**Product brief: 24-compartment desktop literature organizer**

**Who needs it**
- Offices, schools and mail rooms that keep forms, handouts and folders sorted and within reach.
- It stands on a desk or counter. People put paper in and take it out by hand from the front.

**What it must hold**
- 24 open-fronted compartments.
- Each takes US letter paper, 216 x 279 mm, lying flat, in a stack up to 45 mm high.
- Users can turn two neighbouring compartments into one at least 100 mm high, by hand and without tools.

**Size and mass**
- At most 1100 mm wide, 330 mm deep and 460 mm high.
- At most 22 kg empty.

**Loads and duty**
- Every compartment carries 6.8 kg, spread evenly. Its floor sags no more than 3 mm when loaded.
- A compartment may stay full of paper for years. The sag limit holds then too.
- Drawing out a full stack must not bring any of the organizer with it.
- Envelopes and short mail must slide out without catching.
- A 100 N sideways push at a top corner must not make the organizer lean.

**Environment**
- Dry, heated rooms only.

**Appearance**
- Wood look on the top and sides.
- No fastener heads on the top, sides or front.

**Delivery and assembly**
- It ships flat. The buyer puts it together with common household tools and supplies.

**Volume**
- 20,000 a year.

**Open**
- Materials, processes and suppliers.

## Design

## What the paper and the counter dictate

Letter paper sets a clear width above 216 mm and a depth above 279 mm. A ream weighs about 2.3 kg, or 22 N, so the 6.8 kg load is well above paper alone. I rate each shelf at that load, 67 N. With 20 shelves loaded, the case passes 1340 N down to the desk.

The cases that decide the design are shelf sag, the drag of a ream on its shelf, and a sideways push on an open-fronted box.

## Four columns of six

| Choice | Options | Result |
|---|---|---|
| Grid | 6 columns x 4 rows | 6 x 216 + 7 x 16 = 1408 mm wide: too wide |
| | 5 x 5, one compartment spare | 5 x 216 + 6 x 16 = 1176 mm: too wide |
| | 3 x 8 | Eight 45 mm stacks within 460 mm leave 9.7 mm per shelf and its supports; mine take about 13 mm |
| | **4 x 6** | 997 mm wide, 413 mm high: chosen |
| Shelf support | Grooves in the uprights | Support the whole side edge and hold the shelf down, but need 40 grooves, about 12 m of routing, that cut the front edges and stay visible in a double compartment |
| | **Loose shelves on pins** | 75 bored holes; shelf and pins come out by hand: chosen |
| Case joints | Screws through top and bottom into the uprights | Heads show on the top |
| | Cam fittings | Can be undone, but need large bores in visible inner faces |
| | **Glued dowels** | Hidden; the case cannot be taken apart again: chosen |

The uprights stand 244.75 mm apart, centre to centre, which leaves 228.75 mm clear. Paper has 12.75 mm to spare. The 381 mm between top and bottom divides into six at 63.5 mm.

## A 16 mm board that takes two pins

A catalogue shelf pin is 16 mm long with a 0.8 mm collar in the middle, so each shank is 7.6 mm. A divider needs pins from both faces at the same height: 2 x 7.6 = 15.2 mm. A 16 mm board takes both in one through hole; a 12 mm board would not. The sides have blind holes 9 mm deep, so their outer faces stay plain.

The pins are smooth, 4.95 mm in a 5 mm hole, so fingers can push them in and draw them out. The shelf lies between the collars and keeps the pins from backing out.

## A shelf thin enough to lift, stiff enough to load

Shelves of 16 mm board would add about 9.5 kg and break the mass limit. The pin tips are 212 mm apart. For a 6 mm MDF shelf 281.5 mm deep, with E = 3000 MPa:

- I = 281.5 x 6³ / 12 = 5067 mm⁴
- Sag = 5 x 67 x 212³ / (384 x 3000 x 5067) = 0.55 mm
- Stress = (67 x 212 / 8) / (281.5 x 6² / 6) = 1.05 MPa

A 4 mm shelf would sag 1.85 mm at first, but over the years creep multiplies sag by about 3.25. Under the 50 N of paper that fills a double compartment it would reach 4.5 mm, 1.5 mm over the limit, so 6 mm it is. Three pins a side, 128 mm apart, keep the thin side edges from spanning 256 mm unsupported.

## Keeping the shelf in when paper comes out

A ream drags its shelf forward with about 0.4 x 22 = 9 N, and smooth pins alone would let it slide. Each shelf therefore gets a PVC channel on its front edge. The channel's lower leg ends in a saddle, 1 mm deep, that drops over the front pins. When the shelf is pulled, its front must climb a flank of up to 45 degrees. The middle pins take about half the weight, so the front pins carry only about a quarter of the ream and shelf, 0.25 x (22 + 3) = 6 N, and the climb takes about 6 N. Friction must add the rest. An empty shelf comes out with a light pull.

The channel's 1 mm wall lifts the shelf's front. The middle pin holes are bored 0.375 mm higher, which brings the middle pins to within about 0.1 mm of the leaning shelf.

The upper leg is bowed and presses a thin tip onto the board. A 20 degree ramp rises from the tip, so envelopes slide over it.

## Stopping the lean

Dowels locate the uprights, but an open frame still racks. A 3 mm back nailed to every rear edge makes it a shear panel. A 100 N push shared by the ten nails along the top is 10 N each. The back also stops the shelves and the paper.

## How each piece is made at 20,000 a year

| Piece (count) | Material | Process | What it asks of the shape |
|---|---|---|---|
| Top and bottom (2) | Oak-faced MDF, 16 mm | Sawn, sized and bored on a router | Blind holes from one face; symmetric pattern, so one shape serves both |
| Side (2) | Same | Same, ends bored in a jig | Pin rows symmetric front to rear, so one board serves left or right |
| Divider (3) | Same | Same | Through holes from one face |
| Edge bands (11) | Oak-print PVC, 1 mm | Extruded strip, cut and glued on | Square edge beneath; panels smaller by the band |
| Back (1) | MDF, 3 mm | Sawn | Plain rectangle, 2 mm inside the bare case all round |
| Shelf (20) | MDF, 6 mm | Sawn | No notches |
| Channel (20) | Black rigid PVC | Extruded, sawn to length | One constant section |

At 400,000 channels a year, about 90 km of strip, an extrusion die is justified.

**Bought:** 120 nickel-plated steel shelf pins, 5 x 16 mm; 24 fluted beech dowels, 6 x 30 mm; 40 wire nails, 1.4 x 20 mm. The dowels sit in holes 12 mm deep in the panel faces, which leaves 4 mm of board, and 20 mm deep in the upright ends. A dimple, 3 mm wide and 2 mm deep, is bored in the upper end of each upright to mark it; the top hides it.

## Order of assembly

1. The factory glues on the edge bands, ends before fronts, and packs the kit flat.
2. The buyer glues dowels into the bottom panel and taps on the five uprights, dimpled ends up.
3. Upper dowels go in, then the top. The fluted dowels swell in the glue and hold the joints while it sets.
4. With the diagonals equal, the back is nailed on.
5. Pins go in by hand. Channels press onto the shelves, and the shelves slide in until the saddles drop.

## Check against the brief

| Target | Verdict |
|---|---|
| 24 compartments for letter paper | Met: 228.75 mm wide, 295 mm from back to case front |
| 45 mm stack | Met: about 50 mm at the tightest place, between a channel and the pins above |
| Double compartment, 100 mm | Met: about 113 mm with one shelf and its six pins out |
| 1100 x 330 x 460 mm | Met: 997 x 298.5 x 413 mm, over the nail heads |
| 22 kg | Met by calculation, to be weighed: 27.1 litres of board x 0.75 kg + 0.6 kg is about 21 kg; I had aimed for 17 kg. Thin MDF is often denser: at 0.85 kg per litre the shelves and back would add 0.9 kg and leave only about 0.2 kg. The board order must cap the average density at 0.785 kg per litre: 27.1 x 0.785 + 0.6 = 21.9 kg |
| 6.8 kg, 3 mm sag when loaded | Met by calculation: 0.55 mm at 67 N, and 1.05 MPa where MDF bears over 20 MPa; the bottom compartments' floor lies on the desk |
| Full of paper for years, 3 mm | Met by calculation: even the full 67 N, more than the 50 N or so in a double compartment filled to the top, gives 0.55 x 3.25 = 1.8 mm with creep. The creep factor is to be tested |
| Shelf stays when a stack is drawn | To be tested: about 6 N plus friction, against 9 N. Friction must supply 3 N, a coefficient of 0.12 on 25 N; if it does not, the saddle needs a steeper lip |
| Envelopes do not catch | To be tested |
| 100 N sideways push | To be tested |
| Dry rooms | Met: MDF suits them, and only them |
| Wood look on top and sides; no heads there or at the front | Met: oak print on boards and bands; nails only at the rear, where the back is plain brown |
| Ships flat, household tools | Met: glue, mallet and hammer |

**Weak spots still open**
- Nothing holds a shelf down. About 43 N pressed on the front edge tips an empty one: 2.9 N x 133 mm / 9 mm. A stop above its rear edge would prevent that; the client has yet to be asked whether it is needed.
- The channel grips with an estimated 16 N, so a shelf should be emptied before it is pulled out by its channel. If the channel comes off a full shelf in a pull test, it must be glued on.
- An upright glued in upside down has its middle pins about 0.75 mm too low. Its shelves then rest on the corner pins and sag more. Hence the dimples.

design.py (build123d, millimetres) builds the pieces and their assembly, and ends with product, the parts list, where each made piece names the folder of its shop programs. Its other words: bodies: what moves as one, the first standing still; joins: how the copies of a body hold; joints: a tree, each at 0 in the pose drawn; after: joints that move first; lifts_off: kept on by its weight, or free to be pulled out; loose: taken away before the rest moves; flexible: thin and springy; stops: copies that meet at the end of a range; order: each copy with the way it comes from, and how far; show: about six seconds of the product at work; comes_out: pulls right out; prop: only held or worked on; carries: the load of its use; yearly: how many are made in a year; spec: the ratings, loads, sizes and flows of such a product; turn: leaves its place by turning.

FILE: design.py
"""Desktop literature organizer: a dowelled board case with 4 x 6 slots and loose shelves on pins."""
from math import atan, degrees

from build123d import *


# Case
WIDTH, DEPTH, HEIGHT = 997, 298, 413
BOARD = 16
COLUMNS, LEVELS = 4, 5
SHELF_PITCH = 63.5
BAND_T, BAND_R = 1, 0.5  # edge band and its eased edges

# Back, nailed to all rear edges: it keeps the case square and stops the shelves
BACK_T, BACK_INSET = 3, 2
NAIL_D, NAIL_L, NAIL_POINT, NAIL_HEAD_D, NAIL_HEAD_T = 1.4, 20, 2, 3.5, 0.5  # wire nail EN 10230-1
NAIL_PITCH, NAILS_ALONG, NAILS_UP = 100, 10, 4

# Case joints: fluted beech dowels DIN 68150, tapped in; they swell in the glue and keep the joints shut while it sets
DOWEL_D, DOWEL_L, DOWEL_CHAMFER, GLUE_PLAY = 6, 30, 0.8, 0.05
FACE_HOLE_DEPTH, END_HOLE_DEPTH, SIDE_DOWELS, DOWEL_SETBACK = 12, 20, 3, 25
DIMPLE_D, DIMPLE_DEPTH = 3, 2  # marks the top end of an upright

# Shelf pins: smooth catalogue pins, which fingers push into the 5 mm holes of System 32 and pull out again
PIN_HOLE_D, PIN_HOLE_DEPTH, PIN_ROWS, ROW_SETBACK = 5, 9, 3, 20
PIN_L, PIN_PLAY, PIN_END_R = 16, 0.05, 0.8  # both ends are alike
COLLAR_D, COLLAR_T, COLLAR_R = 7, 0.8, 0.2

# Shelves and their front channels
SHELF_W, SHELF_SETBACK = 226, 11
SHELF_T, REAR_GAP = 6, 1
SHELF_LOAD = 67  # newtons: each shelf is rated for 6.8 kg
CHANNEL_H, CHANNEL_D, CHANNEL_R = 9, 13, 1.5  # height and depth are over the corners before they are rounded
CHANNEL_WALL, CHANNEL_MOUTH = 1, 5.5  # drawn free: the shelf spreads the mouth
LEG_BOW, BEVEL_ANGLE, TIP_R = 0.2, 20, 0.1  # upper leg
SADDLE_R, LIP_ANGLE = 3, 45  # lower leg

# Materials
BOARD_GRADE = "MDF"
TRIM_GRADE, PIN_GRADE = "PVC", "cold-heading steel C10C"
OAK, BROWN = "#c8964e oak", "#8f6542 MDF"  # the oak is a print that board and band are bought with

# Contents: thin wads of US letter paper; colour, then column from the left and row from the bottom
PAPER_W, PAPER_L, PAPER_T, PAPER_SETBACK = 216, 279, 1, 3
PAPERS = {
    "Red paper": ("#d0431f", [(0, 0), (1, 2), (3, 3)]),
    "Blue paper": ("#74b4c6", [(0, 4), (1, 0), (2, 1)]),
    "Green paper": ("#8fa010", [(1, 5), (2, 0)]),
    "Grey paper": ("#a09d92", [(0, 1), (2, 4)]),
    "Black paper": ("#121112", [(0, 2)]),
    "Cream paper": ("#d8ccb8", [(2, 2)]),
    "Olive paper": ("#98884e", [(3, 5)]),
    "Purple paper": ("#57428c", [(3, 0)]),
}


def spaced(count, pitch):
    """Evenly spaced places, centred on zero."""
    return [(i - (count - 1) / 2) * pitch for i in range(count)]


# Sizes that follow; the sides are flush with the bare ends of top and bottom, whose bands stand proud
PANEL_L, PANEL_D = WIDTH - 2 * BAND_T, DEPTH - BACK_T - BAND_T
UPRIGHT_H = HEIGHT - 2 * BOARD
BACK_W, BACK_H = PANEL_L - 2 * BACK_INSET, HEIGHT - 2 * BACK_INSET
SHELF_D = PANEL_D + BAND_T - SHELF_SETBACK - CHANNEL_R - REAR_GAP
PIN_D = PIN_HOLE_D - PIN_PLAY
SADDLE_DROP = CHANNEL_MOUTH / 2 + CHANNEL_WALL - SHELF_T / 2  # below the shelf's underside
COLUMN_PITCH = (PANEL_L - BOARD) / COLUMNS

# Places; x = y = 0 is the middle of the bottom panel
MID_Z, REAR_Y, FRONT_Y = HEIGHT / 2, PANEL_D / 2, -PANEL_D / 2 - BAND_T
PANEL_Z = [BOARD / 2, HEIGHT - BOARD / 2]
UPRIGHT_X, COLUMN_X = spaced(COLUMNS + 1, COLUMN_PITCH), spaced(COLUMNS, COLUMN_PITCH)
SIDE_X, DIVIDER_X = [UPRIGHT_X[0], UPRIGHT_X[-1]], UPRIGHT_X[1:-1]
ROW_Y, PIN_LEVELS = spaced(PIN_ROWS, -FRONT_Y - ROW_SETBACK), spaced(LEVELS, SHELF_PITCH)
PIN_X = [x + dx for x in COLUMN_X for dx in spaced(2, COLUMN_PITCH - BOARD - COLLAR_T)]
SIDE_DOWEL_Y = spaced(SIDE_DOWELS, -FRONT_Y - DOWEL_SETBACK)
DIVIDER_DOWEL_Y = [SIDE_DOWEL_Y[0], SIDE_DOWEL_Y[-1]]
DOWEL_HOLES = [(x, y) for x in UPRIGHT_X for y in (SIDE_DOWEL_Y if x in SIDE_X else DIVIDER_DOWEL_Y)]
DOWEL_Z = [MID_Z + z for z in spaced(2, UPRIGHT_H + FACE_HOLE_DEPTH - END_HOLE_DEPTH)]
NAILS = [(x, z) for z in PANEL_Z for x in spaced(NAILS_ALONG, NAIL_PITCH)]
NAILS += [(x, MID_Z + z) for x in UPRIGHT_X for z in spaced(NAILS_UP, NAIL_PITCH)]

# On its saddle a shelf leans back a little; the middle row of pins is raised to meet it, so that all six pins carry
SHELF_Y, SHELF_SLOPE = REAR_Y - REAR_GAP - SHELF_D, SADDLE_DROP / (ROW_Y[-1] - ROW_Y[0])
ROW_RISE = [0] + [SHELF_SLOPE * (ROW_Y[-1] - y) for y in ROW_Y[1:]]
PIN_HOLES = [(level + rise, y) for y, rise in zip(ROW_Y, ROW_RISE) for level in PIN_LEVELS]
SHELF_Z = [MID_Z + level + (PIN_D + SHELF_T) / 2 + SHELF_SLOPE * (ROW_Y[-1] - SHELF_Y) for level in PIN_LEVELS]
SHELF_FRONTS = [Pos(x, SHELF_Y, z) * Rot(X=-degrees(atan(SHELF_SLOPE))) for x in COLUMN_X for z in SHELF_Z]


def make_top_bottom_panel():
    """One shape for top and bottom, lying with its inner face up."""
    with BuildPart() as panel:
        Box(PANEL_L, PANEL_D, BOARD)
        with Locations(Plane.XY.offset(BOARD / 2)), Locations(*DOWEL_HOLES):
            Hole(DOWEL_D / 2, FACE_HOLE_DEPTH)
    return panel.part


def upright(pin_hole_depth, dowel_y):
    """An upright lying flat, its dimpled top end toward +x: pin holes in the face, dowel holes in both ends."""
    ends = [plane.offset(UPRIGHT_H / 2) for plane in (Plane.YZ, -Plane.YZ)]
    with BuildPart() as panel:
        Box(UPRIGHT_H, PANEL_D, BOARD)
        with Locations(Plane.XY.offset(BOARD / 2)), Locations(*PIN_HOLES):
            Hole(PIN_HOLE_D / 2, pin_hole_depth)
        with Locations(*ends), Locations(*[(y, 0) for y in dowel_y]):
            Hole(DOWEL_D / 2, END_HOLE_DEPTH)
        with Locations(ends[0]), Locations((FRONT_Y / 2, 0)):
            Hole(DIMPLE_D / 2, DIMPLE_DEPTH)
    return panel.part


def make_side_panel():
    """Blind pin holes leave the outer face plain; turned front to rear before banding, it is the other side."""
    return upright(PIN_HOLE_DEPTH, SIDE_DOWEL_Y)


def make_divider():
    """Through holes take a pin from each face."""
    return upright(BOARD, DIVIDER_DOWEL_Y)


def band(length):
    """Edge band along x, its glued face on y = 0 and its show face toward -y."""
    with BuildPart() as strip:
        with BuildSketch(Plane.YZ) as profile:
            Rectangle(BAND_T, BOARD, align=(Align.MAX, Align.CENTER))
            fillet(profile.vertices().group_by(Axis.X)[0], BAND_R)
        extrude(amount=length / 2, both=True)
    return strip.part


def make_long_edging():
    return band(WIDTH)


def make_end_edging():
    return band(PANEL_D)


def make_upright_edging():
    return band(UPRIGHT_H)


def make_back():
    with BuildPart() as back:
        Box(BACK_W, BACK_H, BACK_T)
    return back.part


def make_shelf():
    with BuildPart() as shelf:
        Box(SHELF_W, SHELF_D, SHELF_T)
    return shelf.part


def make_shelf_channel():
    """A U that pinches the shelf, whose edge stops on y = 0.

    The bowed upper leg presses its bevelled tip onto the board, so that short mail slides over it. The lower leg ends in
    a saddle: its back leads the board in, and its hollow sits on the front pins as a detent that keeps the shelf home.
    """
    half, pinch_z = CHANNEL_WALL / 2, CHANNEL_MOUTH / 2
    web_y, tip_y = half - CHANNEL_R, CHANNEL_D - CHANNEL_R
    saddle_y, saddle_z = ROW_Y[0] - SHELF_Y, -pinch_z - CHANNEL_WALL - SADDLE_R
    lean = degrees(atan((CHANNEL_H - CHANNEL_WALL - SHELF_T - SADDLE_DROP) / (saddle_y - web_y)))
    with BuildPart() as channel:
        with BuildSketch(Plane.YZ) as profile:
            with BuildLine() as middle:
                saddle = CenterArc((saddle_y, saddle_z), SADDLE_R + half, 90 - LIP_ANGLE, LIP_ANGLE + lean)
                lower_leg = PolarLine(saddle @ 1, (saddle @ 1).X - web_y, 180 + lean, length_mode=LengthMode.HORIZONTAL)
                web = Line(lower_leg @ 1, (web_y, SHELF_T / 2 + half))
                SagittaArc(web @ 1, (tip_y, pinch_z + half), LEG_BOW)
                fillet(middle.vertices().group_by(Axis.X)[0], CHANNEL_R - half)
                offset(amount=half)
            make_face()
            with Locations(profile.vertices().sort_by_distance((tip_y, pinch_z, 0))[0]):
                Rectangle(CHANNEL_D, CHANNEL_H, -BEVEL_ANGLE, align=(Align.CENTER, Align.MIN), mode=Mode.SUBTRACT)
            fillet(profile.vertices().sort_by(Axis.X)[-1], TIP_R)
        extrude(amount=SHELF_W / 2, both=True)
    return channel.part


def make_shelf_pin():
    """The collar stops the pin in its hole and guides the shelf, whose edge keeps the pin from backing out."""
    with BuildPart() as pin:
        with BuildSketch(Plane.XZ) as profile:
            Rectangle(PIN_D / 2, PIN_L, align=(Align.MIN, Align.CENTER))
            fillet(profile.vertices().group_by(Axis.X)[-1], PIN_END_R)
            Rectangle(COLLAR_D / 2, COLLAR_T, align=(Align.MIN, Align.CENTER))
            fillet(profile.vertices().group_by(Axis.X)[-1], COLLAR_R)
        revolve(axis=Axis.Z)
    return pin.part


def make_dowel():
    with BuildPart() as dowel:
        Cylinder((DOWEL_D - GLUE_PLAY) / 2, DOWEL_L)
        chamfer(dowel.edges().filter_by(GeomType.CIRCLE), DOWEL_CHAMFER)
    return dowel.part


def make_nail():
    """The head bears on z = 0."""
    with BuildPart() as nail:
        with BuildSketch(Plane.XZ):
            Polygon((0, 0), (0, -NAIL_L), (NAIL_D / 2, NAIL_POINT - NAIL_L), (NAIL_D / 2, 0), align=None)
            Rectangle(NAIL_HEAD_D / 2, NAIL_HEAD_T, align=Align.MIN)
        revolve(axis=Axis.Z)
    return nail.part


def make_paper():
    """The origin is the middle of its lower rear edge."""
    with BuildPart() as paper:
        Box(PAPER_W, PAPER_L, PAPER_T, align=(Align.CENTER, Align.MAX, Align.MIN))
    return paper.part


# Paper on a shelf lies with its rear edge on the board and its front on the channel's crest
PAPER_Y = FRONT_Y + PAPER_SETBACK + PAPER_L
CREST = make_shelf_channel().closest_points((0, CHANNEL_D / 2, HEIGHT))[0]
PAPER_SLOPE = SHELF_SLOPE + (CREST.Z - SHELF_T / 2) / (PAPER_Y - SHELF_Y - CREST.Y)


def paper_place(column, row):
    if row == 0:
        return Pos(COLUMN_X[column], PAPER_Y, BOARD)
    z = SHELF_Z[row - 1] + SHELF_T / 2 - SHELF_SLOPE * (PAPER_Y - SHELF_Y)
    return Pos(COLUMN_X[column], PAPER_Y, z) * Rot(X=-degrees(atan(PAPER_SLOPE)))


if __name__ == "__main__":
    panel, side_panel, divider, back = make_top_bottom_panel(), make_side_panel(), make_divider(), make_back()
    long_edging, end_edging, upright_edging = make_long_edging(), make_end_edging(), make_upright_edging()
    shelf, channel, pin = make_shelf(), make_shelf_channel(), make_shelf_pin()
    dowel, nail, paper = make_dowel(), make_nail(), make_paper()
    papers = {name: [paper_place(*slot) * paper for slot in slots] for name, (_, slots) in PAPERS.items()}
    assembly = Compound(children=[
        Location((0, 0, PANEL_Z[0])) * panel,  # Top bottom panel-1
        Location((0, 0, PANEL_Z[1]), (0, 180, 0)) * panel,  # Top bottom panel-2
        Location((SIDE_X[0], 0, MID_Z), (0, 90, 180)) * side_panel,  # Side panel-1
        Location((SIDE_X[1], 0, MID_Z), (0, -90, 0)) * side_panel,  # Side panel-2
        *[Location((x, 0, MID_Z), (0, -90, 0)) * divider for x in DIVIDER_X],  # Divider
        *[Location((0, -PANEL_D / 2, z)) * long_edging for z in PANEL_Z],  # Long edging
        *[Location((s * PANEL_L / 2, 0, z), (0, 0, s * 90)) * end_edging for z in PANEL_Z for s in (-1, 1)],  # End edging
        *[Location((x, -PANEL_D / 2, MID_Z), (0, 90, 0)) * upright_edging for x in UPRIGHT_X],  # Upright edging
        *[Location((x, y, z)) * dowel for z in DOWEL_Z for x, y in DOWEL_HOLES],  # Dowel
        Location((0, REAR_Y + BACK_T / 2, MID_Z), (90, 0, 0)) * back,  # Back-1
        *[Location((x, REAR_Y + BACK_T, z), (-90, 0, 0)) * nail for x, z in NAILS],  # Nail
        *[Location((x, y, MID_Z + level), (0, 90, 0)) * pin for x in PIN_X for level, y in PIN_HOLES],  # Shelf pin
        *[front * Pos(Y=SHELF_D / 2) * shelf for front in SHELF_FRONTS],  # Shelf
        *[front * channel for front in SHELF_FRONTS],  # Shelf channel
        *papers["Red paper"],  # Red paper
        *papers["Blue paper"],  # Blue paper
        *papers["Green paper"],  # Green paper
        *papers["Grey paper"],  # Grey paper
        *papers["Black paper"],  # Black paper
        *papers["Cream paper"],  # Cream paper
        *papers["Olive paper"],  # Olive paper
        *papers["Purple paper"],  # Purple paper
    ])


def copies(piece, count, lot=0):
    """Names of a piece's copies, taken in lots of count."""
    return [f"{piece}-{lot * count + i + 1}" for i in range(count)]


PANELS = copies("Top bottom panel", len(PANEL_Z))
UPRIGHTS = ["Side panel-1", *copies("Divider", len(DIVIDER_X)), "Side panel-2"]
SHELVES, CHANNELS = copies("Shelf", COLUMNS * LEVELS), copies("Shelf channel", COLUMNS * LEVELS)
DOWELS = [copies("Dowel", len(DOWEL_HOLES), i) for i in range(len(PANELS))]  # the lower lot, then the upper
PINS = [copies("Shelf pin", len(PIN_HOLES), i) for i in range(len(PIN_X))]  # a lot for each wall of each column
WADS = {slot: f"{name}-{i + 1}" for name, (_, slots) in PAPERS.items() for i, slot in enumerate(slots)}
UP, OUT, REAR, LEFT, RIGHT = [0, 0, 1], [0, -1, 0], [0, 1, 0], [-1, 0, 0], [1, 0, 0]
ALONG_SHELF, OVER_CHANNEL, PAPER_HOME = [0, -1, SHELF_SLOPE], [0, -1, PAPER_SLOPE], PAPER_Y - REAR_Y
LIFT = 2  # a shelf's front is raised so far to clear the pins
TILT = degrees(atan(LIFT / SHELF_D))

product = {
    "name": "Literature organizer, 24 compartments",
    "yearly": 20000,
    "pieces": {
        "Top bottom panel": {"folder": "top_bottom_panel", "material": BOARD_GRADE, "finish": OAK},
        "Side panel": {"folder": "side_panel", "material": BOARD_GRADE, "finish": OAK},
        "Divider": {"folder": "divider", "material": BOARD_GRADE, "finish": OAK},
        "Long edging": {"folder": "long_edging", "material": TRIM_GRADE, "finish": OAK},
        "End edging": {"folder": "end_edging", "material": TRIM_GRADE, "finish": OAK},
        "Upright edging": {"folder": "upright_edging", "material": TRIM_GRADE, "finish": OAK},
        "Back": {"folder": "back", "material": BOARD_GRADE, "finish": BROWN},
        "Shelf": {"folder": "shelf", "material": BOARD_GRADE, "finish": BROWN},
        "Shelf channel": {"folder": "shelf_channel", "material": TRIM_GRADE, "finish": "black plastic", "flexible": True},
        "Shelf pin": {"bought": f"collared shelf pin {PIN_HOLE_D} x {PIN_L}", "material": PIN_GRADE, "finish": "nickel"},
        "Dowel": {"bought": f"fluted beech dowel DIN 68150 {DOWEL_D} x {DOWEL_L}", "material": "beech", "finish": "beech"},
        "Nail": {"bought": f"flat-head wire nail {NAIL_D} x {NAIL_L}", "finish": "zinc steel",
                 "material": "mild steel S235"},
        **{name: {"bought": f"letter paper {PAPER_W} x {PAPER_L}", "material": "card", "finish": f"{colour} paper", "prop": True}
           for name, (colour, _) in PAPERS.items()},
    },
    "bodies": {
        "case": PANELS,  # the pins count with it, though fingers draw them when a shelf is left out
        **{s.lower(): [s, c] for s, c in zip(SHELVES, CHANNELS)},
        **{wad.lower(): [wad] for wad in WADS.values()},
    },
    "joins": [
        *[[e, p, "glue"] for i, p in enumerate(PANELS) for e in copies("Long edging", 1, i) + copies("End edging", 2, i)],
        *[[e, u, "glue"] for e, u in zip(copies("Upright edging", len(UPRIGHTS)), UPRIGHTS)],
        *[[d, p, "glue"] for p, lot in zip(PANELS, DOWELS) for d in lot],
        *[[d, UPRIGHTS[UPRIGHT_X.index(x)], "glue"] for lot in DOWELS for d, (x, _) in zip(lot, DOWEL_HOLES)],
        *[[c, s, "clamp"] for c, s in zip(CHANNELS, SHELVES)],
    ],
    "joints": [
        # A pull on the channel rides the saddle up over the front pins; the shelf then slides out, carried by the hand
        *[{"name": f"pull {s.lower()}", "type": "turn-slide", "on": "case", "moves": s.lower(),
           "at": list((front * Pos(0, SHELF_D, SHELF_T / 2)).position), "axis": ALONG_SHELF, "about": LEFT,
           "range": {"turn": [0, TILT], "slide": [-REAR_GAP, DEPTH]}, "after": {f"pull {s.lower()}.turn": TILT},
           "comes_out": True, "lifts_off": True} for s, front in zip(SHELVES, SHELF_FRONTS)],
        *[{"name": f"take {wad.lower()}", "type": "slide", "on": f"shelf-{column * LEVELS + row}" if row else "case",
           "moves": wad.lower(), "at": list(paper_place(column, row).position), "axis": OVER_CHANNEL if row else OUT,
           "range": [PAPER_HOME, DEPTH], "loose": True} for (column, row), wad in WADS.items()],
    ],
    "stops": [
        *[{"joint": f"pull {s.lower()}.slide", "at": -REAR_GAP, "between": [s, "Back-1"]} for s in SHELVES],
        *[{"joint": f"take {wad.lower()}", "at": PAPER_HOME, "between": [wad, "Back-1"]} for wad in WADS.values()],
    ],
    "order": [
        # The factory bands the panels; its bander glues from the roll, then trims and rounds the band
        *[{"group": f"edged {p}", "steps": [
            {"put": [p]},
            *[{"put": [e], "from": way, "travel": BOARD} for e, way in zip(copies("End edging", 2, i), (LEFT, RIGHT))],
            {"put": copies("Long edging", 1, i), "from": OUT, "travel": BOARD}]} for i, p in enumerate(PANELS)],
        *[{"group": f"edged {u}", "steps": [{"put": [u]}, {"put": copies("Upright edging", 1, i), "from": OUT, "travel": BOARD}]}
          for i, u in enumerate(UPRIGHTS)],
        # The buyer glues up the case and nails on the back
        {"put": [f"@edged {PANELS[0]}"]},
        {"put": DOWELS[0], "from": UP, "travel": DOWEL_L},
        *[{"put": [f"@edged {u}"], "from": UP, "travel": DOWEL_L} for u in UPRIGHTS],
        {"put": DOWELS[1], "from": UP, "travel": DOWEL_L},
        {"put": [f"@edged {PANELS[1]}"], "from": UP, "travel": DOWEL_L},
        {"put": ["Back-1"], "from": REAR, "travel": NAIL_L},
        {"put": copies("Nail", len(NAILS)), "from": REAR, "travel": 2 * NAIL_L},
        # Pins, shelves and paper go in last, all by hand
        {"put": sum(PINS[::2], []), "from": RIGHT, "travel": PIN_L},
        {"put": sum(PINS[1::2], []), "from": LEFT, "travel": PIN_L},
        *[{"group": f"edged {s}", "steps": [{"put": [s]}, {"put": [c], "from": OUT, "travel": 2 * CHANNEL_D}]}
          for s, c in zip(SHELVES, CHANNELS)],
        *[{"put": [f"@edged {s}"], "path": [[0, 0, LIFT], [0, -DEPTH, 0]]} for s in SHELVES],
        {"put": list(WADS.values()), "from": OVER_CHANNEL, "travel": DEPTH},
    ],
    "show": [
        {"move": {"take red paper-2": 200, "take blue paper-1": 160}, "seconds": 1.3},
        {"move": {"take red paper-2": 0, "take blue paper-1": 0}, "seconds": 1.3},
        {"move": {"pull shelf-13.turn": TILT}, "seconds": 0.3},
        {"move": {"pull shelf-13.slide": DEPTH}, "seconds": 1.4},
        {"move": {"pull shelf-13.slide": 0}, "seconds": 1.4},
        {"move": {"pull shelf-13.turn": 0}, "seconds": 0.3},
    ],
    "carries": [{"on": SHELVES, "newtons": SHELF_LOAD * len(SHELVES)}],  # every shelf at its rating
    "spec": {"size": [WIDTH, DEPTH, HEIGHT], "grams": 21000},
}
